**Folding two-door wire dog crate: product brief**

**Who and why**
- Owners of medium dogs, up to 23 kg, who need a place for the dog to sleep, travel and be house-trained, and who store the crate flat between uses.

**Size and mass**
- Set up, doors shut: at most 900 long, 560 wide and 620 mm high, to fit an estate car's boot.
- Folded: same footprint, at most 125 mm thick.
- Bed at least 650 × 420 mm over its edges; headroom at least 450 mm.
- At most 10 kg complete.

**Use**
- One door in an end and one in a long side, each opening at least 90° and leaving 270 × 340 mm clear.
- One adult sets it up without tools or loose pieces; no step needs more than 60 N.
- Doors open from outside with at most 20 N; a dog inside must not be able to work the fastenings.
- Soft, washable bedding. Spills stay contained, and the floor can be cleaned without folding the crate.

**Strength and safety**
- No lasting bend from a dog leaning on a wall, or a bag on the roof: 100 N, wherever it lands.
- No lasting bend when the dog puts its full weight on either threshold.
- No gap between wires over 50 mm.
- Indoors and in cars; urine, chewing and frequent washing. No rust in normal use.

**Business**
- 100,000 a year.
- Factory cost at most 22 US dollars, packed.
- We are a household metal-goods firm with sheet, tube and wire forming, presses, machining, welding, plating and painting. Regular suppliers cover plastics (moulding, forming, extrusion), die casting, textiles, timber and fasteners.

# The design

**What the dog and the boot ask for**

A 23 kg dog weighs about 230 N, and the floor must carry that. The other loads are 100 N on a wall or the roof, and the dog's weight on a threshold. The folded thickness decides the layout. At the size limits a rigid box fills 312 litres and the folded pack only 63, so a moulded kennel is out. Loose panels joined by pins would pack flat, but the brief forbids loose pieces. Everything must stay hinged together.

I make base, two sides and roof a four-bar tube that leans over and flattens. The end walls could hang on the sides, but then they would have to travel with the leaning tube. I hang them on the base, where they drop inward first. Their pivot rods are 48 mm above the floor, the plain side's hinge line is at 77.5 and the door side's at 83.5 mm, so the end walls lie beneath the sides.

The raised end walls brace the tube. Each runs into four long wire hooks on the sides, whose noses reach about 16 mm past the centre of its posts. Two more hooks on its head drop over the roof's end wire. Their noses hang plumb, so a push gives them no slope to slide off. To release them, the owner presses the roof's end down and springs the wall's head outward. I leave 7.5 mm between the roof's long wires and the wall for this; under a heavier load those wires land on the wall and are propped.

**Wire, and how much of it**

Walls of sheet or tube would need more material and joining than the cost allows. Welded wire needs only cutting, bending and resistance welding in jigs. I use S355 wire throughout: 3.8 mm for frames, rails, doors and base, 3.0 mm for most uprights of the sides, rear wall and roof, 2.5 mm for hooks and guards, and 4.5 mm for bolts. The end door's sill is S355 strip. Most uprights stand at 38 mm pitch.

The 3.0 mm wire is a cost choice. There is about 27 m of it in a crate; in 3.8 mm it would add 0.9 kg of steel, or some 90 tonnes a year. The price is less strength where one wire takes the whole load.

The floor must not span. If eight 3.8 mm cross wires shared 230 N at the middle of a 489 mm span, each would see 230 × 489 / 4 / 8 / 5.39 = 652 MPa, far over 355. So the cross wires lie on the ground, with runners on top and the tray on the runners. Their ends turn up and carry the rails for the sides.

**Sixteen hinges from one strip part**

Each long corner turns on four clips of HC340LA strip, closed round two parallel wires, welded to one and loose on the other. One shape serves all sixteen places, which suits a press tool and the cost. The clips under the door side lie almost flat, so they work as cantilevers 9.4 mm long. With 230 N on the side threshold, shared evenly, each takes 57.5 × 9.4 = 540 N·mm. A DC01 strip 20 mm wide and 1.0 mm thick would have an elastic section of 3.33 mm³, which gives 162 MPa, above the 140 or so at which that steel can yield. So the clips are 1.5 mm HC340LA: 230 N on one alone gives 230 × 9.4 / 7.5 = 288 MPa, under 340. Their bores have 0.4 mm of radial play and no more, because in folding the clips on the door side's top edge pass those under the plain side with only 0.2 mm to spare.

The doors and end walls need no hinge parts: their own wire ends are curled round a jamb or rod. They are bent part of the way on the wire bender and closed at assembly.

**Fastenings a paw cannot work**

A sprung latch is quick, but a shove or a nose can work it. I choose two slide bolts a door. The handle is lifted, the bolt slides 21 mm through a keeper bent out of the jamb, and the handle drops. That turns the bolt's 15 mm tip outward behind the keeper. Gravity holds the handle down, and there is no spring. Small wire guards cover the handles from inside. The side door's lower bolt sits 123 mm above the door's bottom edge: lower down, its handle would hang past that edge, where the door has no wire to carry a guard.

**Tray and bed**

The tray is polypropylene, about 727 × 461 mm, with a 1.8 mm wall. Vacuum forming has the cheaper tool but adds trimming. At this volume even a 50,000 dollar mould costs 0.50 dollars a tray in the first year, so I have it injection moulded, with draft, round corners and an even wall. Grooves underneath ride on the runners. It slides out under the end door once a wire bail is unhooked from the pivot rod. A loose strip sleeve ties the bail to the base; once let down on this sleeve, the bail is short enough to swing out under the rod.

The bed is a sewn cap of fabric, foam and felt that drapes over the tray's rim and lifts off. Tray and cover come from outside suppliers; there are no screws or springs to buy.

**Putting it together**

The panels are welded in their jigs, with the bolts laid in before their guides are welded over them. On the finished base we clip the door side, then the plain side, and curl on the hook that will hold the folded pack shut. Then come the rear and front walls, the roof with its clips, and the doors. The bare crate is electrocoated as a whole. A film of about 25 microns uses little of the 0.4 mm radial play in the eyes; a thick powder coat would use much more. The covered tray slides in, and the bail and sleeve, already coated, go on last.

**Check against the brief**

- Set-up size: met, about 792 × 503 × 562 mm over the bolt tips.
- Folded: estimated at 784 × 501 × 109 mm; to be confirmed on the first crates. The clips that pass each other with 0.2 mm to spare can touch, since the door side can shift 0.4 mm in its own clips: whether they catch in folding is to be tested too, and the hinge lines must move to leave them more than that shift.
- Bed: met, 738 × 472 mm. Headroom: met, over 500 mm even above the bed's rim.
- Mass: to be weighed. I estimate 9.0 kg and cap it at 10. Thicker wire makes it about 9.9, which leaves almost nothing for error.
- Doors: met. They open 167° and 129°; the smaller opening is about 304 × 372 mm.
- Setting up without tools or loose pieces: met. The stiffest step is estimated at 45 N with the 3.0 mm wire. Wire of 3.8 mm is 2.6 times as stiff and may take it past 60 N, at worst to 45 × 2.6 = 117 N: to be worked out again for that wire and tested. If it is too much, the hooks must ask for less bending.
- Bolt release within 20 N: to be tested.
- Dog-proof fastenings: to be tested. All four bolts have guards.
- Bedding and cleaning: met. The cover lifts off, and the one-piece tray pulls out with the crate standing.
- Spills: not shown. The tray is about 26 mm deep, but the felt and fabric drape over its rim and can wick liquid out. That is to be tested, and if it leaks both must end inside the rim.
- 100 N on walls and roof: spread over one bay of the rear wall, plain side or roof I estimate 270 to 300 MPa, which passes. On a single wire it is 420 to 460 MPa, over 355: missed. The 3.0 mm wire must become 3.8 mm: at the same bending moment, 460 × (3.0 / 3.8)³ = 226 MPa. But stiffer wire draws a larger moment, and the rails are 3.8 mm already: both are to be tested with the load on one wire. In the fold the plain side's uprights pass the roof's with 0.3 mm to spare; at 3.8 mm they would clash by 0.5 mm, so their offset and the hinge lines have to be worked out again. The front wall and door side are to be tested, the latter also at the side door's lower corner, 123 mm below its bolt.
- Thresholds: to be tested. A dog stepping on the middle of the side one loads its inner two clips more, but even one alone bears the whole dog at 288 MPa, under 340; the wires there are to be tested. At the end one, a sill of 3.8 mm wire would span 206 mm between two stubs and bow at about 8 × 3.25 N·m / 0.206 m = 126 N. The rod under those stubs is held only at its ends, so the sill must carry the dog from post to post. It is round-edged S355 strip, 20 mm high and 3 mm thick: even with free ends it sees 230 × 450 / 4 / 200 = 129 MPa, under 355; the stubs and rod beneath are to be tested.
- Gaps: met in the walls and roof, 45 mm at most, between the base rails on the door side. Missed in the floor, whose grid is open by about 98 mm and relies on the tray to cover it. Will the buyer accept that? Five more runners would cure it but take the crate past 10 kg.
- Rust and chewing: to be tested, with urine and frequent washing.
- Cost: not costed; the thicker wire adds to it. The single clip shape, the curled hinges and the single dip serve it.

The model that follows doesn't have the thicker wire yet. That holds up its release, with the fold to be checked again; so does the floor question, until the buyer has answered it.

design.py (build123d, millimetres) builds the pieces and their assembly, and ends with product, the parts list, where each made piece names the folder of its shop programs.

FILE: design.py
"""Folding two-door wire dog crate with a covered pan."""

from itertools import combinations, groupby
from math import asin, cos, degrees, pi, radians, sin, tan

from build123d import *


# Wire
WIRE_STEEL = "structural steel S355"
STRIP_STEEL, CLIP_STEEL = "steel DC01", "steel HC340LA"
HEAVY, LIGHT, FINE, BOLT_D = 3.8, 3.0, 2.5, 4.5
BEND, TIGHT_R = 1.5, 4.5  # centre-line radius in diameters, and that of keepers and tight corners
OVER, BURR = 2, 0.5  # a wire runs on past its last crossing, and its cut ends are chamfered
SINK, SEAM_SINK = 0.3, 0.05  # crossing wires, and wires side by side, sink into each other at the weld
BUTT, BUTT_AT = 0.2, 0.475  # a hoop's ends are butt welded, this far along a side; the weld is drawn as a gap
ON_HEAVY, ON_LIGHT, ON_FINE = ((HEAVY + d) / 2 - SINK for d in (HEAVY, LIGHT, FINE))  # from a heavy wire to one welded on it
DISH_ANGLE = 10  # a frame's posts step into the layer of the uprights
DISH = ON_HEAVY / tan(radians(DISH_ANGLE))
PLAY = 0.2
EYE_R, CATCH_R = HEAVY + 2 * PLAY, (HEAVY + FINE) / 2 + PLAY  # heavy and fine wire, curled round a heavy one

# Clips: each is welded to one wire and turns on the other; tilts are measured from upright
CLIP_SPAN, CLIP_L = 9.5, 20
CLIP_T, STRIP_T = 1.5, 0.8  # the clips carry the sides on their backs; sleeve and nameplate are of thinner strip
CLIP_R, CLIP_TONGUE, CLIP_GAP = HEAVY / 2 + 0.4, 4, 0.3  # with more play the clips would foul each other in folding
CLIP_TUCK, TUCK_R = 1, 0.6  # the seam is pressed in between the two wires
CLIP_XS = [-357, -133, 133, 357]
DOOR_TILT, PLAIN_TILT, TOP_TILT = 80, 60, 45
(DOOR_OUT, DOOR_DROP), (PLAIN_OUT, PLAIN_DROP), (TOP_OUT, TOP_RISE) = (
    (CLIP_SPAN * sin(radians(tilt)), CLIP_SPAN * cos(radians(tilt))) for tilt in (DOOR_TILT, PLAIN_TILT, TOP_TILT))

# Hinge lines: the door side turns on its base rail, the plain side on its own lowest wire, the top on its own edges.
DOOR_HINGE_Z, PLAIN_HINGE_Z, TOP_Z = 83.5, 77.5, 556.9

# Sides
PITCH, BAYS, RAIL_PITCH = 38, 20, 76
END_X = PITCH * BAYS / 2
BAY_XS = [PITCH * k - END_X for k in range(1, BAYS)]
SIDE_Y, MID_Z = 239, 304
DOOR_FOOT, EAVE_Z = DOOR_HINGE_Z + DOOR_DROP, TOP_Z - TOP_RISE
RAIL_ZS = [MID_Z + RAIL_PITCH * (k - 2.5) for k in range(6)]
PLAIN_IN, STAGGER = 2 * ON_LIGHT, 3.3  # the plain side's uprights lie outside its frame, and between the top's wires in the fold
PLAIN_Y = SIDE_Y - PLAIN_IN
SIDE_JAMB = 5 * PITCH + 4  # off the pitch, so that the keepers pass between the top's wires in the fold
SIDE_SILL, SIDE_HEAD = 106, 518

# Top: it lies outside the door side and inside the plain side, so that the crate folds
TOP_X, TOP_Y, TOP_REACH, TOP_BAYS = 372.5, (SIDE_Y + PLAIN_Y) / 2, 379.5, 5
TOP_YS = [TOP_Y * (2 * k / TOP_BAYS - 1) for k in range(1, TOP_BAYS)]
NOTCH_X, NOTCH_YS = 362, [175, 120, 100]  # its end wires step in where the side hooks pass in the fold
TOP_GIVE = 7.5  # room to press an end down and unhook a wall; under more load its long wires rest on the wall

# End walls
WALL_X, WALL_Y, WALL_TOP = 377, 225, TOP_Z - HEAVY - TOP_GIVE
WALL_FOOT, WALL_HEAD = 63, 475
WALL_RAIL_ZS = [125, *(184 + RAIL_PITCH * k for k in range(4))]
FRONT_SILL, FRONT_BROW = 91, 507
SILL_H, SILL_T, SILL_R = 20, 3, 1  # the front sill is strip on edge, just above the end door's lowest eye
FRONT_JAMB, FRONT_UPRIGHT, FRONT_STUB = 156, 192, 103
REAR_UPRIGHTS, REAR_EYE = [19, 57, 133, 171, 200], 96
PIVOT_CURL, PIVOT_TAIL, WALL_FLOAT = 202, 10.5, 0.7
PIVOT_R = HEAVY + PLAY / 2
PIVOT_SEAT = (EYE_R - PIVOT_R) / tan(radians(PIVOT_CURL - 180) / 2)  # a wall stands on its rod, in the narrow end of its eyes

# Base
FLOOR_X, FLOOR_WIRES, EDGE_RUNNER_Y = 369, 8, 240
FLOOR_XS = [FLOOR_X * (2 * k / (FLOOR_WIRES - 1) - 1) for k in range(FLOOR_WIRES)]
RUNNERS, RUNNER_PITCH = 4, 102
RUNNER_YS = [RUNNER_PITCH * (k - (RUNNERS - 1) / 2) for k in range(RUNNERS)]
FLOOR_Z, RUNNER_Z, BED_Z = HEAVY / 2, HEAVY / 2 + ON_HEAVY, HEAVY + ON_HEAVY
BASE_X, LOW_RAIL_Z = 375, 35
HINGE_RAILS = [(-SIDE_Y - DOOR_OUT, DOOR_HINGE_Z), (PLAIN_Y + PLAIN_OUT, PLAIN_HINGE_Z - PLAIN_DROP)]
ROD_X, ROD_Y, ROD_Z = WALL_X + ON_HEAVY + PIVOT_R, 245, 48
SLEEVE_LIFT, LIFT_YS = 1.4, [28, 40]  # the front floor wire keeps its sleeve off the floor

# Hooks
LOOP_W = 15
SIDE_HOOK_L, SIDE_HOOK_SPAN, SIDE_HOOK_NOSE, SIDE_HOOK_PLAY = 85, 292, 18, 1
TOP_HOOK_Y, TOP_HOOK_R, TOP_HOOK_NOSE = 76, 7, 2.5
LOCK_X, LOCK_BACK, LOCK_REACH, LOCK_NOSE, LOCK_HANG = PITCH / 2 + STAGGER, 11.5, 25, 6.5, 230  # the fold lock

# Doors, measured from the hinge jamb
DOOR_GAP = 4  # the side door clears sill, head and the rails beyond its latch by so much
END_DOOR_ZS, SIDE_DOOR_ZS = [77, 499], [SIDE_SILL + 2 * DOOR_GAP, SIDE_HEAD - 2 * DOOR_GAP]
END_OPEN, SIDE_OPEN = 58, 127
DOOR_LAP, DOOR_FIRST, DOOR_SECOND, DOOR_CURL, SHORT_RAIL = 20, 10, 40, 285, 195
PLATE_W, PLATE_H, PLATE_R, PLATE_X, PLATE_DROP = 90, 41, 2, DOOR_SECOND + 3 * PITCH, 38
DIMPLE_D, DIMPLE_H, DIMPLE_SPAN = 7, 0.8, 14

# Latches, measured from the keeper
END_BOLT_ZS, SIDE_BOLT_ZS = [152, 384], [237, 480]
LATCH_UPRIGHTS = [-82, -62, -26, -11]
KEEPER_H, KEEPER_RISE = 36, 6
END_KEEPER, SIDE_KEEPER = 13, 16  # shallow enough to lie under the next panel in the fold
GUIDE_XS, GUIDE_H = [-72, -13], 50
BOLT_XS, BOLT_TIP, BOLT_R, BOLT_PLAY = [-98, -5.5], 15, 5.5, 0.8
BOLT_Z = (HEAVY + BOLT_D + BOLT_PLAY) / 2 - ON_HEAVY
HANDLE_XS, HANDLE_L, HANDLE_SLANT = [-57.5, -38], 68, 23
GUARD_XS, GUARD_DROPS = [-68, -21], [44, 62, 66]

# Pan stop: hooked, it holds its sleeve up at a slant
STOP_W, STOP_R, STOP_CURL, STOP_NOSE = 80, (HEAVY + LIGHT) / 2 + PLAY, 165, 3
SLEEVE_L, SLEEVE_SPAN, SLEEVE_TILT, SLEEVE_Z = 40, 16, 30, FLOOR_Z + SLEEVE_LIFT
STOP_X, STOP_Z = -FLOOR_X - SLEEVE_SPAN * cos(radians(SLEEVE_TILT)), SLEEVE_Z + SLEEVE_SPAN * sin(radians(SLEEVE_TILT))

# Pan and cover; an inset is measured from the cover's edge
BED_L, BED_W, BED_R = 738, 472, 32
PAN_T, PAN_TOP, PAN_LIP, PAN_INSET, PAN_RIM, PAN_SLOPE = 1.8, 33, 7, 5.6, 11, 87
PAN_EDGE_R, PAN_CORNER_R, PAN_FLOOR_R, SKIRT_DRAFT = 3, 16, 5, 3
GROOVE_W, GROOVE_H = 4.5, 2  # grooves in the pan's underside ride on the runners and guide it
RIDGE_W, RIDGE_H, RIDGE_DRAFT = 86, 4.2, 20  # a stiffening ridge, under which the open pan stop passes
FLEECE_T, FLEECE_R, FLEECE_HEM, CLOTH_T, CLOTH_HEM = 4, 5.3, 12, 1.2, 22
DIP_INSET, DIP_SLOPE, DIP_CORNER_R, DIP_R = 18, 24, 70, 20
PAD_T, PAD_INSET, PAD_R, PAD_Z = 5, 68, 20, BED_Z + RIDGE_H + PAN_T + FLEECE_T


def named(name, part):
    part.label = name
    return part


def wire(name, d, corners, burr=BURR):
    """Round wire, bent at each corner; a corner's fourth number is a radius of its own."""
    points = [Vector(*corner[:3]) for corner in corners]
    with BuildPart() as bent:
        with BuildLine() as path:
            here = points[0]
            for before, at, after, corner in zip(points, points[1:], points[2:], corners[1:]):
                into, out = (at - before).normalized(), (after - at).normalized()
                reach = (*corner, BEND * d)[3] * tan(radians(into.get_angle(out)) / 2)
                if (at - into * reach - here).length > 0.001:
                    Line(here, at - into * reach)
                here = at + out * reach
                TangentArc(at - into * reach, here, tangent=into)
            if (points[-1] - here).length > 0.001:
                Line(here, points[-1])
        with BuildSketch(Plane(points[0], z_dir=points[1] - points[0])):
            Circle(d / 2)
        sweep(path=path.wire())
        if burr:
            chamfer(bent.faces().filter_by(GeomType.PLANE).edges(), burr)
    bent.part.gauge, bent.part.corners, bent.part.burr = d, corners, burr
    return named(name, bent.part)


def hoop(name, d, corners):
    """A closed wire, butt welded between its last corner and its first."""
    first, last = Vector(*corners[0][:3]), Vector(*corners[-1][:3])
    weld, gap = first + (last - first) * BUTT_AT, (first - last).normalized() * BUTT / 2
    return wire(name, d, [tuple(weld + gap), *corners, tuple(weld - gap)], burr=0)


def rail(name, length):
    return wire(name, HEAVY, mirrored([(length / 2 + OVER, 0, 0)]))


def upright(name, length, d=HEAVY):
    return wire(name, d, [(0, -OVER, 0), (0, length + OVER, 0)])


def curl(start, ahead, side, angle, tail=0, radius=EYE_R, bent=None):
    """Corners of a curl and its straight tail. Bent only part of the way, it keeps its length."""
    bent = bent or angle
    ahead, side, half = Vector(ahead), Vector(side), radians(bent) / 2
    centre, tail = Vector(start) + side * radius, tail + radius * radians(angle - bent)
    ray = lambda a: ahead * sin(a) - side * cos(a)
    corners = [(*(centre + ray(k * half) * radius / cos(half / 2)), radius) for k in (0.5, 1.5)]
    return [*corners, tuple(centre + ray(2 * half) * radius + ray(2 * half + pi / 2) * tail)]


def mirrored(corners, axis=0):
    """The corners, followed by their mirror image."""
    return [*corners, *((*c[:axis], -c[axis], *c[axis + 1:]) for c in reversed(corners))]


# Base

FLOOR_ENDS = [[(0, y + s * ON_HEAVY, z + OVER), (0, y + s * ON_HEAVY, FLOOR_Z, TIGHT_R)] for s, (y, z) in zip((-1, 1), HINGE_RAILS)]
RUNNER_X = ROD_X - ON_HEAVY


def make_floor_wire():
    return wire("Floor wire", HEAVY, FLOOR_ENDS[0] + FLOOR_ENDS[1][::-1])


def make_front_floor_wire():
    lift = mirrored([(0, -LIFT_YS[1], FLOOR_Z), (0, -LIFT_YS[0], SLEEVE_Z)], axis=1)
    return wire("Front floor wire", HEAVY, FLOOR_ENDS[0] + lift + FLOOR_ENDS[1][::-1])


def make_edge_runner():
    """Its tips turn in along the pivot rods: they give a long weld, and centre the walls by their eyes."""
    tip = WALL_Y + HEAVY / 2 + WALL_FLOAT - EDGE_RUNNER_Y
    x = ROD_X - HEAVY + SEAM_SINK
    return wire("Edge runner", HEAVY, mirrored([(x, tip, ROD_Z), (x, 0, ROD_Z, TIGHT_R), (x, 0, RUNNER_Z)]))


def make_runner():
    """Turned up at the rear only: the pan leaves at the front."""
    return wire("Runner", HEAVY, [(RUNNER_X, 0, ROD_Z + OVER), (RUNNER_X, 0, RUNNER_Z), (-FLOOR_X - OVER, 0, RUNNER_Z)])


def make_base_rail():
    return rail("Base rail", 2 * BASE_X)


def make_pivot_rod():
    return rail("Pivot rod", 2 * ROD_Y)


# Sides, like walls and doors: x runs along the panel, y up and z outward, with the rails at z = 0

def side_frame(name, foot, layer):
    post = [(END_X, EAVE_Z, layer), (END_X, EAVE_Z - DISH, -ON_HEAVY), (END_X, foot + DISH, -ON_HEAVY), (END_X, foot, layer)]
    return hoop(name, HEAVY, mirrored(post))


def make_side_frame():
    return side_frame("Side frame", PLAIN_HINGE_Z, -PLAIN_IN)


def make_door_side_frame():
    return side_frame("Door side frame", DOOR_FOOT, 0)


def make_side_upright():
    return upright("Side upright", EAVE_Z - PLAIN_HINGE_Z, LIGHT)


def make_door_side_upright():
    return upright("Door side upright", EAVE_Z - DOOR_FOOT, LIGHT)


def make_side_stub():
    return upright("Side stub", EAVE_Z - SIDE_HEAD, LIGHT)


def make_sill_stub():
    return upright("Sill stub", SIDE_SILL - DOOR_FOOT, LIGHT)


def make_side_hinge_jamb():
    return upright("Side hinge jamb", EAVE_Z - DOOR_FOOT)


def latch_jamb(name, low, high, bolt_zs, depth):
    """A jamb with a keeper bent out of it for each bolt."""
    keeper = mirrored([(-KEEPER_H / 2, 0), (-KEEPER_H / 2, depth)])
    keepers = [(0, z + KEEPER_RISE + up, out, TIGHT_R) for z in bolt_zs for up, out in keeper]
    return wire(name, HEAVY, [(0, low - OVER, 0), *keepers, (0, high + OVER, 0)])


def make_side_latch_jamb():
    return latch_jamb("Side latch jamb", DOOR_FOOT, EAVE_Z, SIDE_BOLT_ZS, SIDE_KEEPER)


def make_side_rail():
    return rail("Side rail", 2 * END_X)


def make_short_side_rail():
    return rail("Short side rail", END_X - SIDE_JAMB)


def make_side_hook():
    """A long loop whose nose goes round the posts of the side and of the end wall."""
    touch = (HEAVY + FINE) / 2
    back, outer, inner = WALL_X + ON_HEAVY + touch + PLAY, ON_FINE - ON_HEAVY, WALL_Y - touch - SIDE_HOOK_PLAY - SIDE_Y
    leg = [(back - SIDE_HOOK_L, outer), (back, outer), (back, inner), (back - SIDE_HOOK_NOSE, inner)]
    return hoop("Side hook", FINE, mirrored([(x, LOOP_W / 2, z) for x, z in leg], axis=1))


def make_fold_lock(bent=None):
    """A hairpin on the plain side's top wire that hooks under the base rail of the folded crate; drawn as it locks.

    Its eyes lie inboard of the rail, so that its own weight and any pull on the pack both draw it further on.
    """
    eye = curl((LOOP_W / 2, 0, CATCH_R), (0, -1, 0), (0, 0, -1), DOOR_CURL, radius=CATCH_R, bent=bent)[::-1]
    leg = [(LOCK_BACK, CATCH_R), (LOCK_BACK, -LOCK_REACH, CATCH_R), (LOCK_BACK - LOCK_NOSE, -LOCK_REACH, LIGHT)]
    return wire("Fold lock", FINE, mirrored([*eye, *((LOOP_W / 2, *corner) for corner in leg)]))


# Top: its edges and long wires lie at z = 0. Its cross wires hang under the edges, where they rest on the door side;
# the last two lie on top, out of the way of the top hooks

def make_top_frame():
    steps = [(x, -y, -ON_HEAVY) for x, y in zip((NOTCH_X, NOTCH_X, TOP_X), NOTCH_YS)]
    return hoop("Top frame", HEAVY, mirrored(mirrored([(TOP_X, -TOP_Y, 0, TIGHT_R), *steps], axis=1)))


def make_top_cross_wire():
    return upright("Top cross wire", 2 * TOP_Y, LIGHT)


def make_top_long_wire():
    # It runs on past the frame and over both end walls, which prop it under load
    return rail("Top long wire", 2 * TOP_REACH)


# End walls

def pivot_eye(x, bent):
    """An open U as bent; its tail is pressed in once the wall hangs on the rod."""
    return curl((x, ROD_Z - PIVOT_SEAT, ON_HEAVY), (0, -1, 0), (0, 0, 1), PIVOT_CURL, PIVOT_TAIL, bent=bent)[::-1]


def make_wall_frame(bent=None):
    post = [(WALL_Y, WALL_TOP - DISH, ON_HEAVY), (WALL_Y, WALL_TOP, 0)]
    return wire("Wall frame", HEAVY, mirrored(pivot_eye(WALL_Y, bent) + post))


def make_wall_rail():
    return rail("Wall rail", 2 * WALL_Y)


def make_short_wall_rail():
    return rail("Short wall rail", WALL_Y - FRONT_JAMB)


def make_rear_upright():
    return upright("Rear upright", WALL_TOP - WALL_FOOT, LIGHT)


def make_rear_eye_upright(bent=None):
    return wire("Rear eye upright", HEAVY, [*pivot_eye(0, bent), (0, WALL_TOP + OVER, ON_HEAVY)])


def make_front_upright():
    return upright("Front upright", WALL_TOP - WALL_FOOT)


def make_front_latch_jamb():
    return latch_jamb("Front latch jamb", WALL_FOOT, WALL_TOP, END_BOLT_ZS, END_KEEPER)


def make_header_stub():
    return upright("Header stub", WALL_TOP - WALL_HEAD)


def make_front_sill():
    """Round-edged strip that carries a dog from post to post."""
    with BuildPart() as sill:
        with BuildSketch(Plane.YZ):
            RectangleRounded(SILL_H, SILL_T, SILL_R)
        extrude(amount=WALL_Y + OVER, both=True)
    return named("Front sill", sill.part)


def make_sill_eye(bent=None):
    return wire("Sill eye", HEAVY, [*pivot_eye(0, bent), (0, FRONT_SILL + OVER, ON_HEAVY)])


def make_top_hook():
    """A hairpin that arches over the end wire of the top; its nose hangs plumb behind it, so that no push can cam it off."""
    x, level, nose = LOOP_W / 2, TOP_Z - ON_HEAVY, TOP_X - WALL_X - CATCH_R
    arch = [(x, level + CATCH_R, ON_FINE, TOP_HOOK_R), (x, level + CATCH_R, nose, CATCH_R), (x, level - TOP_HOOK_NOSE, nose, TOP_HOOK_NOSE)]
    return wire("Top hook", FINE, mirrored([(x, WALL_HEAD - OVER, ON_FINE), *arch]))


# Doors

def hinge_eye(y, bent):
    return curl((0, y, 0), (-1, 0, 0), (0, 0, -1), DOOR_CURL, bent=bent)[::-1]


def door_frame(name, jamb, zs, layer, bent):
    x, (low, high) = 2 * jamb + DOOR_LAP, zs
    edge = [(x, low, 0), (x, low + DISH, layer), (x, high - DISH, layer), (x, high, 0)]
    return wire(name, HEAVY, hinge_eye(low, bent) + edge + hinge_eye(high, bent)[::-1])


def door_rail(name, length, bent):
    return wire(name, HEAVY, [*hinge_eye(0, bent), (length + OVER, 0, 0)])


def door_uprights(jamb):
    plain = range(DOOR_SECOND, 2 * jamb + LATCH_UPRIGHTS[0] - PITCH // 2, PITCH)
    return [DOOR_FIRST, *plain, *(2 * jamb + x for x in LATCH_UPRIGHTS)]


def make_end_door_frame(bent=None):
    return door_frame("End door frame", FRONT_JAMB, END_DOOR_ZS, -ON_HEAVY, bent)


def make_end_door_upright():
    return upright("End door upright", END_DOOR_ZS[1] - END_DOOR_ZS[0])


def make_end_door_rail(bent=None):
    return door_rail("End door rail", 2 * FRONT_JAMB + DOOR_LAP, bent)


def make_short_door_rail(bent=None):
    """It ends short of the lower bolt."""
    return door_rail("Short door rail", SHORT_RAIL, bent)


def make_side_door_frame(bent=None):
    # Its edge is dished outward, so that it laps the side's rails with the door flush
    return door_frame("Side door frame", SIDE_JAMB, SIDE_DOOR_ZS, ON_HEAVY, bent)


def make_side_door_upright():
    return upright("Side door upright", SIDE_DOOR_ZS[1] - SIDE_DOOR_ZS[0])


def make_side_door_rail(bent=None):
    return door_rail("Side door rail", 2 * SIDE_JAMB + DOOR_LAP, bent)


def make_nameplate():
    """Four dimples are its weld projections, two on each outer upright."""
    with BuildPart() as plate:
        with BuildSketch(Plane.XY.offset(DIMPLE_H)):
            RectangleRounded(PLATE_W, PLATE_H, PLATE_R)
        extrude(amount=STRIP_T)
        for z, mode in ((DIMPLE_H / 2, Mode.ADD), (DIMPLE_H / 2 + STRIP_T, Mode.SUBTRACT)):
            with Locations((0, 0, z)), GridLocations(2 * PITCH, DIMPLE_SPAN, 2, 2):
                Cone(DIMPLE_D / 6, DIMPLE_D / 2, DIMPLE_H, mode=mode)
    return named("Nameplate", plate.part)


# Latch: the origin lies at the keeper, level with the bolt

def across(xs, side):
    """Corners of a loop that has the same side at both of two places along x."""
    return [(xs[0], *c) for c in side] + [(xs[1], *c) for c in reversed(side)]


def make_bolt_guide():
    """A loop with two humps that bridge the bolt."""
    r = (BOLT_D + HEAVY + BOLT_PLAY) / 2
    peak = BOLT_Z + r / cos(pi / 4)
    return hoop("Bolt guide", HEAVY, across(GUIDE_XS, [(-GUIDE_H / 2, 0), (-peak, 0), (0, peak, r), (peak, 0), (GUIDE_H / 2, 0)]))


def make_paw_guard():
    return hoop("Paw guard", FINE, across(GUARD_XS, mirrored([(LOOP_W / 2, ON_FINE - ON_HEAVY)])))


def make_bolt():
    """With the handle down, the tip points outward and catches behind the keeper."""
    return wire("Bolt", BOLT_D, [(BOLT_XS[0], 0, 0), (BOLT_XS[1], 0, 0, BOLT_R), (BOLT_XS[1], 0, BOLT_TIP)])


def make_bolt_handle():
    """Its ends lap behind the bolt; while it hangs they lie between the uprights and lock the slide."""
    slant, out = radians(HANDLE_SLANT), HEAVY - BOLT_Z
    root = (SINK - (BOLT_D + HEAVY) / 2) / cos(slant)
    leg = [(0, root), ((root - out) / tan(slant), out), (-HANDLE_L, out, (HANDLE_XS[1] - HANDLE_XS[0]) / 2)]
    return wire("Bolt handle", HEAVY, across(HANDLE_XS, leg))

# Clips and pan stop

def clip(name, length=CLIP_L, span=CLIP_SPAN, grip_r=HEAVY / 2, t=CLIP_T):
    """Strip closed round one wire along x, and loosely round a second at y = span; a tongue meets a fork at the seam."""
    with BuildSketch() as room:
        Circle(grip_r)
        with Locations((span, 0)):
            Circle(CLIP_R)
        back = Vector(0, -1).rotate(Axis.Z, -degrees(asin((CLIP_R - grip_r) / span)))
        Polygon((0, CLIP_TUCK), back * grip_r, back * CLIP_R + (span, 0), (span, CLIP_TUCK), align=None)
        fillet(room.vertices().filter_by(lambda v: abs(v.Y - CLIP_TUCK) < 0.001), TUCK_R + t)
    with BuildPart() as band:
        with BuildSketch(Plane.YZ):
            offset(room.sketch, t)
            add(room.sketch, mode=Mode.SUBTRACT)
        extrude(amount=length / 2, both=True)
        with BuildSketch():
            with BuildLine():
                root, tip = (span - CLIP_TONGUE) / 2, (span + CLIP_TONGUE) / 2
                Polyline(mirrored([(-length, root), (-length / 4, root), (-length / 4, tip)]))
                offset(amount=CLIP_GAP / 2, kind=Kind.INTERSECTION)
            make_face()
        extrude(amount=2 * CLIP_R, mode=Mode.SUBTRACT)
    return named(name, band.part)


def make_hinge_clip():
    """Spot welded to a side's top wire; the top turns in it."""
    return clip("Hinge clip")


def make_base_clip():
    """The same clip, spot welded to the door side's lowest wire or to the base rail under the plain side."""
    return clip("Base clip")


def make_stop_sleeve():
    """A link, loose on both wires."""
    return clip("Stop sleeve", SLEEVE_L, SLEEVE_SPAN, CLIP_R, STRIP_T)

def make_pan_stop():
    """A bail that rises behind the pivot rod and hangs on it; the origin lies on its lower bar.

    It is lifted off the rod and let down on its sleeve; it is then short enough to swing out under the rod.
    """
    rod = Vector(-ROD_X - STOP_X, 0, ROD_Z - STOP_Z)
    ahead = rod.normalized().rotate(Axis.Y, degrees(asin(STOP_R / rod.length)))
    side = ahead.rotate(Axis.Y, -90)
    *hook, nose = curl(rod - side * STOP_R + (0, STOP_W / 2, 0), ahead, side, STOP_CURL, STOP_NOSE, STOP_R)
    return hoop("Pan stop", LIGHT, mirrored([(0, STOP_W / 2, 0), *hook, (*nose, LIGHT)], axis=1))


# Pan and cover

def outline(inset, radius=None):
    """Length, width and corner radius, so far inside the cover's edge."""
    return BED_L - 2 * inset, BED_W - 2 * inset, radius or BED_R - inset


def tray(name, t, inset, skirt, top, edge_r, rim, floor, slope, corner_r, floor_r):
    """A skin of thickness t: a skirt that rises to a rim, and a hollow with sloping walls inside it."""
    with BuildPart() as skin:
        with BuildSketch():
            RectangleRounded(*outline(inset - skirt * tan(radians(SKIRT_DRAFT))))
        extrude(amount=top, taper=SKIRT_DRAFT)
        with BuildSketch(Plane((0, 0, top), x_dir=(1, 0, 0), z_dir=(0, 0, -1))):
            RectangleRounded(*outline(inset + rim, corner_r))
        extrude(amount=top - floor, taper=90 - slope, mode=Mode.SUBTRACT)
        fillet(skin.edges().group_by(Axis.Z)[-1], edge_r)
        fillet(skin.faces().filter_by(Plane.XY).sort_by(Axis.Z)[1].edges(), floor_r)
        offset(amount=-t, openings=skin.faces().sort_by(Axis.Z)[0])
        with BuildSketch():
            RectangleRounded(*outline(-BED_R))
            RectangleRounded(*outline(inset + 2 * t), mode=Mode.SUBTRACT)
        extrude(amount=skirt, mode=Mode.SUBTRACT)
    return named(name, skin.part)


def make_pan():
    underside, flank = BED_Z - GROOVE_H, tan(radians(RIDGE_DRAFT))
    ridges = [(0, RIDGE_W, BED_Z + RIDGE_H), *((y, GROOVE_W, BED_Z) for y in RUNNER_YS)]
    with BuildPart() as pan:
        add(tray("Pan", PAN_T, PAN_INSET, PAN_TOP - PAN_LIP, PAN_TOP, PAN_EDGE_R, PAN_RIM, underside + PAN_T, PAN_SLOPE, PAN_CORNER_R, PAN_FLOOR_R))
        for wall, length, mode in ((PAN_T, outline(PAN_INSET + PAN_RIM)[0], Mode.ADD), (0, BED_L, Mode.SUBTRACT)):
            with BuildSketch(Plane.YZ):
                for y, width, top in ridges:
                    half = width / 2 + wall * tan(radians(90 - RIDGE_DRAFT) / 2)
                    with Locations((y, 0)):
                        Polygon(*mirrored([(half + (top + wall - underside) * flank, underside), (half, top + wall)]), align=None)
            extrude(amount=length / 2, both=True, mode=mode)
    return named("Pan", pan.part)


# The cover is cut flat and sewn with boxed corners. It is open underneath: it drapes over the pan's rim and lifts off to be washed

def make_cover_top():
    return tray("Cover top", CLOTH_T, 0, CLOTH_HEM, PAN_TOP + FLEECE_T + CLOTH_T, FLEECE_R + CLOTH_T, DIP_INSET, PAD_Z + PAD_T + CLOTH_T, DIP_SLOPE, DIP_CORNER_R, DIP_R)


def make_cover_fleece():
    inset = CLOTH_T - (CLOTH_HEM - FLEECE_HEM) * tan(radians(SKIRT_DRAFT))
    rim = DIP_INSET - CLOTH_T * (1 + tan(radians(DIP_SLOPE) / 2))
    return tray("Cover fleece", FLEECE_T, inset, FLEECE_HEM, PAN_TOP + FLEECE_T, FLEECE_R, rim, PAD_Z, DIP_SLOPE, DIP_CORNER_R, DIP_R)


def make_cover_padding():
    with BuildPart() as padding:
        with BuildSketch(Plane.XY.offset(PAD_Z)):
            RectangleRounded(*outline(PAD_INSET, PAD_R))
        extrude(amount=PAD_T)
    return named("Cover padding", padding.part)


if __name__ == "__main__":
    BOTH = (-1, 1)
    DOOR_SIDE = Pos(0, -SIDE_Y) * Rot(X=90)
    PLAIN_SIDE = Rot(Z=180) * DOOR_SIDE
    TOP = Pos(0, TOP_Y - SIDE_Y - TOP_OUT, TOP_Z)
    FRONT = Pos(-WALL_X, 0) * Rot(Z=-90) * Rot(X=90)
    REAR = Rot(Z=180) * FRONT
    END_HINGE, SIDE_HINGE = FRONT * Pos(-FRONT_JAMB, 0, ON_HEAVY), DOOR_SIDE * Pos(-SIDE_JAMB, 0, -ON_HEAVY)
    END_DOOR = END_HINGE * Rot(Y=-END_OPEN) * Pos(Z=EYE_R)
    SIDE_DOOR = SIDE_HINGE * Rot(Y=-SIDE_OPEN) * Pos(Z=EYE_R)
    END_LATCHES = [END_DOOR * Pos(2 * FRONT_JAMB, z) for z in END_BOLT_ZS]
    SIDE_LATCHES = [SIDE_DOOR * Pos(2 * SIDE_JAMB, z) for z in SIDE_BOLT_ZS]
    BOLTS = [latch * Pos(Z=BOLT_Z) for latch in END_LATCHES + SIDE_LATCHES]
    LOCK = PLAIN_SIDE * Pos(LOCK_X, EAVE_Z, -PLAIN_IN)
    SIDE_HOOKS = [Pos(0, MID_Z + s * SIDE_HOOK_SPAN / 2) * Rot(Z=turn) for turn in (0, 180) for s in BOTH]

    SHORT_RAILS = [Pos(s * (END_X + SIDE_JAMB) / 2, z + DOOR_GAP * (s < 0)) for s in BOTH for z in RAIL_ZS[1:-1]]
    STUB_XS = [x for x in BAY_XS if abs(x) < SIDE_JAMB - PITCH / 2]

    floor_wire, edge_runner, runner = make_floor_wire(), make_edge_runner(), make_runner()
    base_rail, pivot_rod, base_clip, hinge_clip = make_base_rail(), make_pivot_rod(), make_base_clip(), make_hinge_clip()
    side_upright, door_side_upright, side_stub, sill_stub = make_side_upright(), make_door_side_upright(), make_side_stub(), make_sill_stub()
    side_rail, short_side_rail, side_hook = make_side_rail(), make_short_side_rail(), make_side_hook()
    top_cross_wire, top_long_wire, top_hook = make_top_cross_wire(), make_top_long_wire(), make_top_hook()
    wall_frame, wall_rail, short_wall_rail = make_wall_frame(), make_wall_rail(), make_short_wall_rail()
    rear_upright, rear_eye_upright = make_rear_upright(), make_rear_eye_upright()
    front_upright, header_stub, sill_eye = make_front_upright(), make_header_stub(), make_sill_eye()
    end_door_upright, end_door_rail = make_end_door_upright(), make_end_door_rail()
    side_door_upright, side_door_rail = make_side_door_upright(), make_side_door_rail()
    bolt_guide, paw_guard, bolt, bolt_handle = make_bolt_guide(), make_paw_guard(), make_bolt(), make_bolt_handle()

    assembly = Compound(children=[
        Pos(FLOOR_XS[0]) * make_front_floor_wire(),  # Front floor wire-1
        *[Pos(x) * floor_wire for x in FLOOR_XS[1:]],  # Floor wire
        *[Rot(Z=turn) * Pos(0, EDGE_RUNNER_Y) * edge_runner for turn in (180, 0)],  # Edge runner
        *[Pos(0, y) * runner for y in RUNNER_YS],  # Runner
        *[Pos(0, y, z) * Rot(Z=180 * (y < 0)) * base_rail for y, high in HINGE_RAILS for z in (LOW_RAIL_Z, high)],  # Base rail
        *[Rot(Z=turn) * Pos(0, ROD_X, ROD_Z) * pivot_rod for turn in (90, -90)],  # Pivot rod

        PLAIN_SIDE * make_side_frame(),  # Side frame-1
        *[PLAIN_SIDE * Pos(x + STAGGER, PLAIN_HINGE_Z, -ON_LIGHT) * side_upright for x in BAY_XS],  # Side upright
        *[PLAIN_SIDE * Pos(0, z) * side_rail for z in RAIL_ZS],  # Side rail
        *[PLAIN_SIDE * place * side_hook for place in SIDE_HOOKS],  # Side hook

        DOOR_SIDE * make_door_side_frame(),  # Door side frame-1
        *[DOOR_SIDE * Pos(x, DOOR_FOOT, -ON_LIGHT) * door_side_upright for x in BAY_XS if abs(x) > SIDE_JAMB],  # Door side upright
        SIDE_HINGE * Pos(0, DOOR_FOOT) * make_side_hinge_jamb(),  # Side hinge jamb-1
        DOOR_SIDE * Pos(SIDE_JAMB, 0, -ON_HEAVY) * make_side_latch_jamb(),  # Side latch jamb-1
        *[DOOR_SIDE * Pos(0, z) * side_rail for z in (SIDE_SILL, SIDE_HEAD)],  # Side rail
        *[DOOR_SIDE * place * short_side_rail for place in SHORT_RAILS],  # Short side rail
        *[DOOR_SIDE * Pos(x, DOOR_FOOT, -ON_LIGHT) * sill_stub for x in STUB_XS],  # Sill stub
        *[DOOR_SIDE * Pos(x, SIDE_HEAD, -ON_LIGHT) * side_stub for x in STUB_XS],  # Side stub
        *[DOOR_SIDE * place * side_hook for place in SIDE_HOOKS],  # Side hook

        TOP * make_top_frame(),  # Top frame-1
        *[TOP * Pos(x, -TOP_Y, -ON_LIGHT) * top_cross_wire for x in BAY_XS[1:-1]],  # Top cross wire
        *[TOP * Pos(0, y) * top_long_wire for y in TOP_YS],  # Top long wire
        *[TOP * Pos(s * BAY_XS[-1], 0, ON_LIGHT) * Rot(X=180) * Pos(0, -TOP_Y) * top_cross_wire for s in BOTH],  # Top cross wire

        REAR * wall_frame,  # Wall frame-1
        *[REAR * Pos(0, z) * wall_rail for z in (WALL_FOOT, *WALL_RAIL_ZS, WALL_HEAD)],  # Wall rail
        *[REAR * Pos(s * x, WALL_FOOT, ON_LIGHT) * rear_upright for s in BOTH for x in REAR_UPRIGHTS],  # Rear upright
        *[REAR * Pos(s * REAR_EYE) * rear_eye_upright for s in BOTH],  # Rear eye upright
        *[REAR * Pos(s * TOP_HOOK_Y) * top_hook for s in BOTH],  # Top hook

        FRONT * wall_frame,  # Wall frame-2
        *[FRONT * Pos(0, z) * wall_rail for z in (WALL_FOOT, WALL_HEAD, FRONT_BROW)],  # Wall rail
        FRONT * Pos(0, FRONT_SILL, ON_HEAVY - (HEAVY + SILL_T) / 2 + SEAM_SINK) * make_front_sill(),  # Front sill-1
        *[FRONT * Pos(x, WALL_FOOT, ON_HEAVY) * front_upright for x in (-FRONT_JAMB, -FRONT_UPRIGHT, FRONT_UPRIGHT)],  # Front upright
        FRONT * Pos(FRONT_JAMB, 0, ON_HEAVY) * make_front_latch_jamb(),  # Front latch jamb-1
        *[FRONT * Pos(s * (WALL_Y + FRONT_JAMB) / 2, z) * short_wall_rail for s in BOTH for z in WALL_RAIL_ZS],  # Short wall rail
        *[FRONT * Pos(s * FRONT_STUB, WALL_HEAD, ON_HEAVY) * header_stub for s in BOTH],  # Header stub
        *[FRONT * Pos(s * FRONT_STUB) * sill_eye for s in BOTH],  # Sill eye
        *[FRONT * Pos(s * TOP_HOOK_Y) * top_hook for s in BOTH],  # Top hook

        END_DOOR * make_end_door_frame(),  # End door frame-1
        *[END_DOOR * Pos(x, END_DOOR_ZS[0], -ON_HEAVY) * end_door_upright for x in door_uprights(FRONT_JAMB)],  # End door upright
        END_DOOR * Pos(0, WALL_RAIL_ZS[0] + HEAVY) * make_short_door_rail(),  # Short door rail-1
        *[END_DOOR * Pos(0, z + HEAVY) * end_door_rail for z in WALL_RAIL_ZS[1:]],  # End door rail
        *[latch * Pos(0, -drop) * paw_guard for latch, drop in zip(END_LATCHES, GUARD_DROPS)],  # Paw guard
        END_DOOR * Pos(PLATE_X, END_DOOR_ZS[1] - PLATE_DROP, HEAVY / 2 - ON_HEAVY) * make_nameplate(),  # Nameplate-1
        *[latch * bolt_guide for latch in END_LATCHES],  # Bolt guide

        SIDE_DOOR * make_side_door_frame(),  # Side door frame-1
        *[SIDE_DOOR * Pos(0, z + DOOR_GAP + HEAVY) * side_door_rail for z in RAIL_ZS[1:-1]],  # Side door rail
        *[SIDE_DOOR * Pos(x, SIDE_DOOR_ZS[0], -ON_HEAVY) * side_door_upright for x in door_uprights(SIDE_JAMB)],  # Side door upright
        *[latch * Pos(0, -GUARD_DROPS[2]) * paw_guard for latch in SIDE_LATCHES],  # Paw guard
        *[latch * bolt_guide for latch in SIDE_LATCHES],  # Bolt guide

        *[place * bolt for place in BOLTS],  # Bolt
        *[place * bolt_handle for place in BOLTS],  # Bolt handle

        *[Pos(x, -SIDE_Y, DOOR_FOOT) * Rot(Z=180) * Rot(X=DOOR_TILT - 90) * base_clip for x in CLIP_XS],  # Base clip
        *[Pos(x, *HINGE_RAILS[1]) * Rot(Z=180) * Rot(X=90 - PLAIN_TILT) * base_clip for x in CLIP_XS],  # Base clip
        *[Pos(x, y, EAVE_Z) * Rot(X=90 + TOP_TILT) * hinge_clip for y in (-SIDE_Y, PLAIN_Y) for x in CLIP_XS],  # Hinge clip
        LOCK * Rot(X=LOCK_HANG) * make_fold_lock(),  # Fold lock-1
        Pos(-FLOOR_X, 0, SLEEVE_Z) * Rot(Z=90) * Rot(X=SLEEVE_TILT) * Rot(Y=180) * make_stop_sleeve(),  # Stop sleeve-1
        Pos(STOP_X, 0, STOP_Z) * make_pan_stop(),  # Pan stop-1

        Pos() * make_pan(),  # Pan-1
        Pos() * make_cover_fleece(),  # Cover fleece-1
        Pos() * make_cover_padding(),  # Cover padding-1
        Pos() * make_cover_top(),  # Cover top-1
    ])

    copies = {}
    for copy in assembly.children:
        copies[f"{copy.label}-{1 + sum(other.label == copy.label for other in copies.values())}"] = copy

    def run(first, end):
        """The names of the copies from one up to another."""
        names = list(copies)
        return names[names.index(first):names.index(end)]

    def some(piece, *numbers):
        return [f"{piece}-{n}" for n in numbers]

    def way(place, *vector):
        return list((place * Pos(*vector)).position - place.position)

    def welds(names):
        """The wires of a panel are resistance welded wherever they cross."""
        boxes = {name: copies[name].bounding_box(optimal=False) for name in names}
        near = lambda a, b: all(p <= q + SINK for p, q in zip((*a.min, *b.min), (*b.max, *a.max)))
        return [[a, b, "weld"] for a, b in combinations(names, 2) if near(boxes[a], boxes[b]) and copies[a].distance_to(copies[b]) < 0.01]

    def hinge(name, on, at, axis, span=None, **more):
        return {"name": name, "type": "hinge", "on": on, "moves": name, "at": list(at), "axis": axis, **({"range": span} if span else {}), **more}

    def stop(joint, at, *between):
        return {"joint": joint, "at": at, "between": list(between)}

    def jig(group, names):
        """A panel is laid up in its welding jig, layer by layer."""
        path = lambda name: [[round(v, 3) for v in way(copies[name].location, *move)] for move in WAYS.get(copies[name].label, [UP])]
        layers = groupby(names[1:], lambda name: (copies[name].label, path(name)))
        return {"group": group, "steps": [{"put": names[:1]}, *({"put": list(layer), "path": moves} for (_, moves), layer in layers)]}

    def door(group, *bolts):
        """The bolts are laid in before their guides are welded over them."""
        return jig(group, [*PANELS[group][:-2], *some("Bolt", *bolts), *PANELS[group][-2:], *some("Bolt handle", *bolts)])

    def clip_on(names):
        return {"put": names, "path": [way(copies[names[0]].location, 0, -1, -2 * CLIP_SPAN)]}

    def bolts(move, value):
        return {f"bolt {n}.{move}": value for n in LATCHES}

    LATCHES = range(1, len(BOLTS) + 1)
    PANELS = {
        "base": run("Front floor wire-1", "Side frame-1"),
        "plain side": run("Side frame-1", "Door side frame-1"),
        "door side": run("Door side frame-1", "Top frame-1"),
        "top": run("Top frame-1", "Wall frame-1"),
        "rear wall": run("Wall frame-1", "Wall frame-2"),
        "front wall": run("Wall frame-2", "End door frame-1"),
        "end door": run("End door frame-1", "Side door frame-1"),
        "side door": run("Side door frame-1", "Bolt-1"),
        **{f"bolt {n}": [f"Bolt-{n}", f"Bolt handle-{n}"] for n in LATCHES},
    }
    CLIPS = [some(piece, *range(n, n + 4)) for piece in ("Base clip", "Hinge clip") for n in (1, 5)]
    CLIPPED = ["Door side frame-1", "Base rail-4", "Door side frame-1", "Side frame-1"]
    COVER = ["Cover fleece-1", "Cover padding-1", "Cover top-1"]

    # How a piece leaves its place in the jig, along its own axes; any other lifts straight off
    UP, DOWN = (0, 0, 80), (0, 0, -80)
    INNER = ["Door side upright", "Side hinge jamb", "Side latch jamb", "Side stub", "Sill stub", "Top cross wire",
             "Wall rail", "Front sill", "Short wall rail", "End door upright", "Side door rail", "Side door upright"]
    WAYS = {
        **dict.fromkeys(INNER, [DOWN]),
        "Base rail": [(0, -20, 0), UP],
        "Pivot rod": [(0, 20, 0), UP],
        "Side hook": [(0, 0, 2 * SINK), (2 * SIDE_HOOK_NOSE, 0, 0), UP],
        "Top hook": [(0, 0, 2 * SINK), (0, 20, 0), UP],
        "Bolt handle": [(0, -HEAVY, 0), UP],
    }
    EYED = ["Wall frame", "Rear eye upright", "Sill eye", "End door frame", "End door rail", "Short door rail", "Side door frame", "Side door rail", "Fold lock"]
    KINDS = {
        **dict.fromkeys(EYED, {"set": True}),
        **dict.fromkeys(["Hinge clip", "Base clip"], {"folder": "hinge_clip", "material": CLIP_STEEL, "set": True}),
        "Stop sleeve": {"material": STRIP_STEEL, "set": True},
        "Top frame": {"flexible": True},  # its ends bow by hand, to let the top hooks by
        "Nameplate": {"material": STRIP_STEEL},
        "Pan": {"material": "PP", "finish": "black plastic"},
        "Cover top": {"material": "fabric", "finish": "#8f8d90 fabric"},
        "Cover fleece": {"material": "felt", "finish": "#b9bfbf felt"},
        "Cover padding": {"material": "foam", "finish": "white foam"},
    }

    # Ends of travel
    END_WIDE, SIDE_WIDE = 109.1, 2.4

    STROKE, BOLT_BACK, LIFT = GUIDE_XS[1] - HEAVY - HANDLE_XS[1], -3.2, 167.1
    SHUT = {"end door": -END_OPEN, "side door": -SIDE_OPEN - 0.05}
    BOLTED = {**SHUT, **bolts("slide", STROKE)}
    FOLDED = {"rear wall": 90, "front wall": 88.6}
    LEAN_BACK, FLAT, LOCKED = -0.7, 268, LOCK_HANG
    UNHOOK = [{"stop sleeve": sleeve, "pan stop": bail} for sleeve, bail in [(0, 0), (-30, 36), (-30, 15), (30, -45), (30, 53.2)]]
    PAN_BACK = BED_L / 2 - (RUNNER_X - HEAVY / 2)

    product = {
        "name": "Folding two-door wire dog crate",
        "yearly": 100000,
        "pieces": {c.label: {"folder": c.label.lower().replace(" ", "_"), "material": WIRE_STEEL, "finish": "#353537 paint", **KINDS.get(c.label, {})} for c in assembly.children},
        "bodies": {
            **PANELS,
            "base": PANELS["base"] + CLIPS[1],
            "door side": PANELS["door side"] + CLIPS[0] + CLIPS[2],
            "plain side": PANELS["plain side"] + CLIPS[3],
            "fold lock": ["Fold lock-1"],
            "stop sleeve": ["Stop sleeve-1"],
            "pan stop": ["Pan stop-1"],
            "pan": ["Pan-1"],
            "cover": COVER,
        },
        "joins": [
            *(weld for names in PANELS.values() for weld in welds(names)),
            *([name, on, "weld"] for row, on in zip(CLIPS, CLIPPED) for name in row),
            *(["Cover top-1", name, "sew"] for name in COVER[:2]),
        ],

        "joints": [
            hinge("door side", "base", (0, *HINGE_RAILS[0]), [-1, 0, 0], [-5, 95]),
            hinge("plain side", "base", (0, PLAIN_Y, PLAIN_HINGE_Z), [1, 0, 0], [-75, 95]),
            # The raised walls brace the tube in the side hooks. With them down a hand guides it: it leans, and flips over onto the base
            hinge("top", "door side", (0, -SIDE_Y - TOP_OUT, TOP_Z), [1, 0, 0], [LEAN_BACK, FLAT], after={**BOLTED, **FOLDED}, holds_by="hand"),
            hinge("fold lock", "plain side", LOCK.position, [1, 0, 0], [0, LOCKED], slack=True, holds_by=["Fold lock-1", "Base rail-2"],
                  after={**BOLTED, **FOLDED, "top": FLAT}),
            # To free a wall, the top's end is pressed down, the wall's head is sprung 6.5 mm outward, and the end is lifted over the hooks
            hinge("rear wall", "base", (ROD_X, 0, ROD_Z), [0, -1, 0], [0, FOLDED["rear wall"]], slack=True, holds_by=["Top hook-1", "Top frame-1"]),
            hinge("front wall", "base", (-ROD_X, 0, ROD_Z), [0, 1, 0], [0, FOLDED["front wall"]], slack=True, holds_by=["Top hook-3", "Top frame-1"],
                  after={**SHUT, "rear wall": FOLDED["rear wall"]}),
            hinge("end door", "front wall", (END_HINGE * Pos(0, MID_Z)).position, [0, 0, -1], [SHUT["end door"], END_WIDE], holds_by="hand"),
            hinge("side door", "door side", (SIDE_HINGE * Pos(0, MID_Z)).position, [0, 0, -1], [SHUT["side door"], SIDE_WIDE], holds_by="hand"),
            *({"name": f"bolt {n}", "type": "turn-slide", "on": "end door" if n < 3 else "side door", "moves": f"bolt {n}",
               "at": list((place * Pos(sum(GUIDE_XS) / 2)).position), "axis": way(place, 1, 0, 0), "holds_by": "hand",
               "range": {"slide": [BOLT_BACK, STROKE], "turn": [-LIFT, 0]}, "after": {f"bolt {n}.turn": -90}} for n, place in enumerate(BOLTS, 1)),
            hinge("stop sleeve", "base", (-FLOOR_X, 0, SLEEVE_Z), [0, -1, 0], slack=True),
            hinge("pan stop", "stop sleeve", (STOP_X, 0, STOP_Z), [0, -1, 0], [-60, UNHOOK[-1]["pan stop"]], slack=True,
                 holds_by=["Pan stop-1", "Pivot rod-1"], after={"stop sleeve": SLEEVE_TILT}),
            {"name": "pan", "type": "slide", "on": "base", "moves": "pan", "at": [0, 0, BED_Z], "axis": [-1, 0, 0], "range": [PAN_BACK, 2 * ROD_X],
             "lifts_off": True, "comes_out": True, "after": UNHOOK[-1]},
            {"name": "cover", "type": "slide", "on": "pan", "moves": "cover", "at": [0, 0, PAD_Z], "axis": [0, 0, 1], "range": [0, PAN_TOP],
             "lifts_off": True, "comes_out": True, "after": {**UNHOOK[-1], "pan": 2 * ROD_X}},
        ],
        "stops": [
            stop("end door", SHUT["end door"], "End door frame-1", "Short wall rail-6"),
            stop("end door", END_WIDE, "End door frame-1", "Front upright-2"),
            stop("side door", SHUT["side door"], "Side door frame-1", "Short side rail-5"),
            stop("side door", SIDE_WIDE, "Side door upright-1", "Short side rail-1"),
            stop("rear wall", 0, "Wall frame-1", "Side hook-3"),
            stop("front wall", 0, "Wall frame-2", "Side hook-1"),
            *(stop(f"bolt {n}.{move}", at, f"{piece}-{n}", f"Bolt guide-{n}") for n in LATCHES
              for move, at, piece in (("turn", 0, "Bolt handle"), ("slide", STROKE, "Bolt handle"), ("slide", BOLT_BACK, "Bolt"))),
        ],
        "loops": [{"between": ["top", "plain side"], "at": [0, PLAIN_Y - TOP_OUT, TOP_Z], "axis": [1, 0, 0]}],
        "bends": [["Top frame-1", hook] for hook in some("Top hook", 1, 2, 3, 4)],
        # The crate is put together bare, and electrocoated as a whole before the pan goes in
        "order": [
            jig("base", PANELS["base"]),
            *(jig(panel, PANELS[panel]) for panel in ("plain side", "door side", "top", "rear wall", "front wall")),
            door("end door", 1, 2),
            door("side door", 3, 4),
            {"group": "cover", "steps": [{"put": COVER[:1]}, *({"put": [name], "path": [UP]} for name in COVER[1:])]},
            {"group": "covered pan", "steps": [{"put": ["Pan-1"]}, {"put": ["@cover"], "path": [UP]}]},
            {"put": ["@base"]},
            {"put": ["@door side"], "path": [(0, 0, 10), way(DOOR_SIDE, *UP)]},
            clip_on(CLIPS[0]),
            {"put": ["@plain side"], "path": [(0, 0, 10), way(PLAIN_SIDE, *UP)]},
            clip_on(CLIPS[1]),
            {"put": ["Fold lock-1"], "path": [way(copies["Fold lock-1"].location, *UP)]},
            *({"put": [name], "path": [(0, 0, -14), way(wall, 0, 0, -40), (0, 0, TOP_Z)]} for name, wall in (("@rear wall", REAR), ("@front wall", FRONT))),
            {"put": ["@top"], "path": [UP]},  # its ends are sprung in under the top hooks
            clip_on(CLIPS[2] + CLIPS[3]),
            {"put": ["@end door"], "path": [way(END_DOOR, 0, 0, 20), way(FRONT, *UP)]},
            {"put": ["@side door"], "turn": {"at": list(SIDE_HINGE.position), "axis": [0, 0, 1], "angle": SIDE_OPEN - 2}, "path": [way(DOOR_SIDE, *UP)]},
            {"put": ["@covered pan"], "from": [-1, 0, 0], "travel": 2 * ROD_X + 20},
            {"put": ["Pan stop-1"], "path": [(1.5, 0, 7), (7, 0, 0), (0, 0, -16), (-60, 0, 0)]},
            {"put": ["Stop sleeve-1"], "path": [*(way(copies["Stop sleeve-1"].location, *move) for move in ((0, 0, -19), (0, 25, 0))), (-60, 0, 0)]},
        ],
        "show": [
            {"move": {**SHUT, **bolts("turn", -90)}, "seconds": 1},
            {"move": bolts("slide", STROKE), "seconds": 0.3},
            {"move": bolts("turn", 0), "seconds": 0.3},
            *({"move": pose, "seconds": 0.15} for pose in UNHOOK[1:]),
            {"move": {"pan": END_X}, "seconds": 0.5},
            {"move": {"pan": 0}, "seconds": 0.5},
            *({"move": pose, "seconds": 0.1} for pose in UNHOOK[-2::-1]),
            {"move": {"rear wall": FOLDED["rear wall"]}, "seconds": 0.6},
            {"move": {"front wall": FOLDED["front wall"]}, "seconds": 0.6},
            {"move": {"top": FLAT}, "seconds": 1.8},
            {"move": {"fold lock": LOCKED}, "seconds": 0.4},
        ],
        "carries": [{"on": ["Cover top-1"], "newtons": 230}],  # a dog of 23 kg
        "spec": {
            "size": [None, None, 560],
            "grams": 10000,  # at most
            # The dog leans on the rear wall or on the plain side, or a bag is put down on the top
            "loads": [{"on": on, "newtons": 100, "way": push}
                      for on, push in (("Wall rail-4", [1, 0, 0]), ("Side rail-3", [0, 1, 0]), ("Top long wire-2", [0, 0, -1]))],
        },
    }
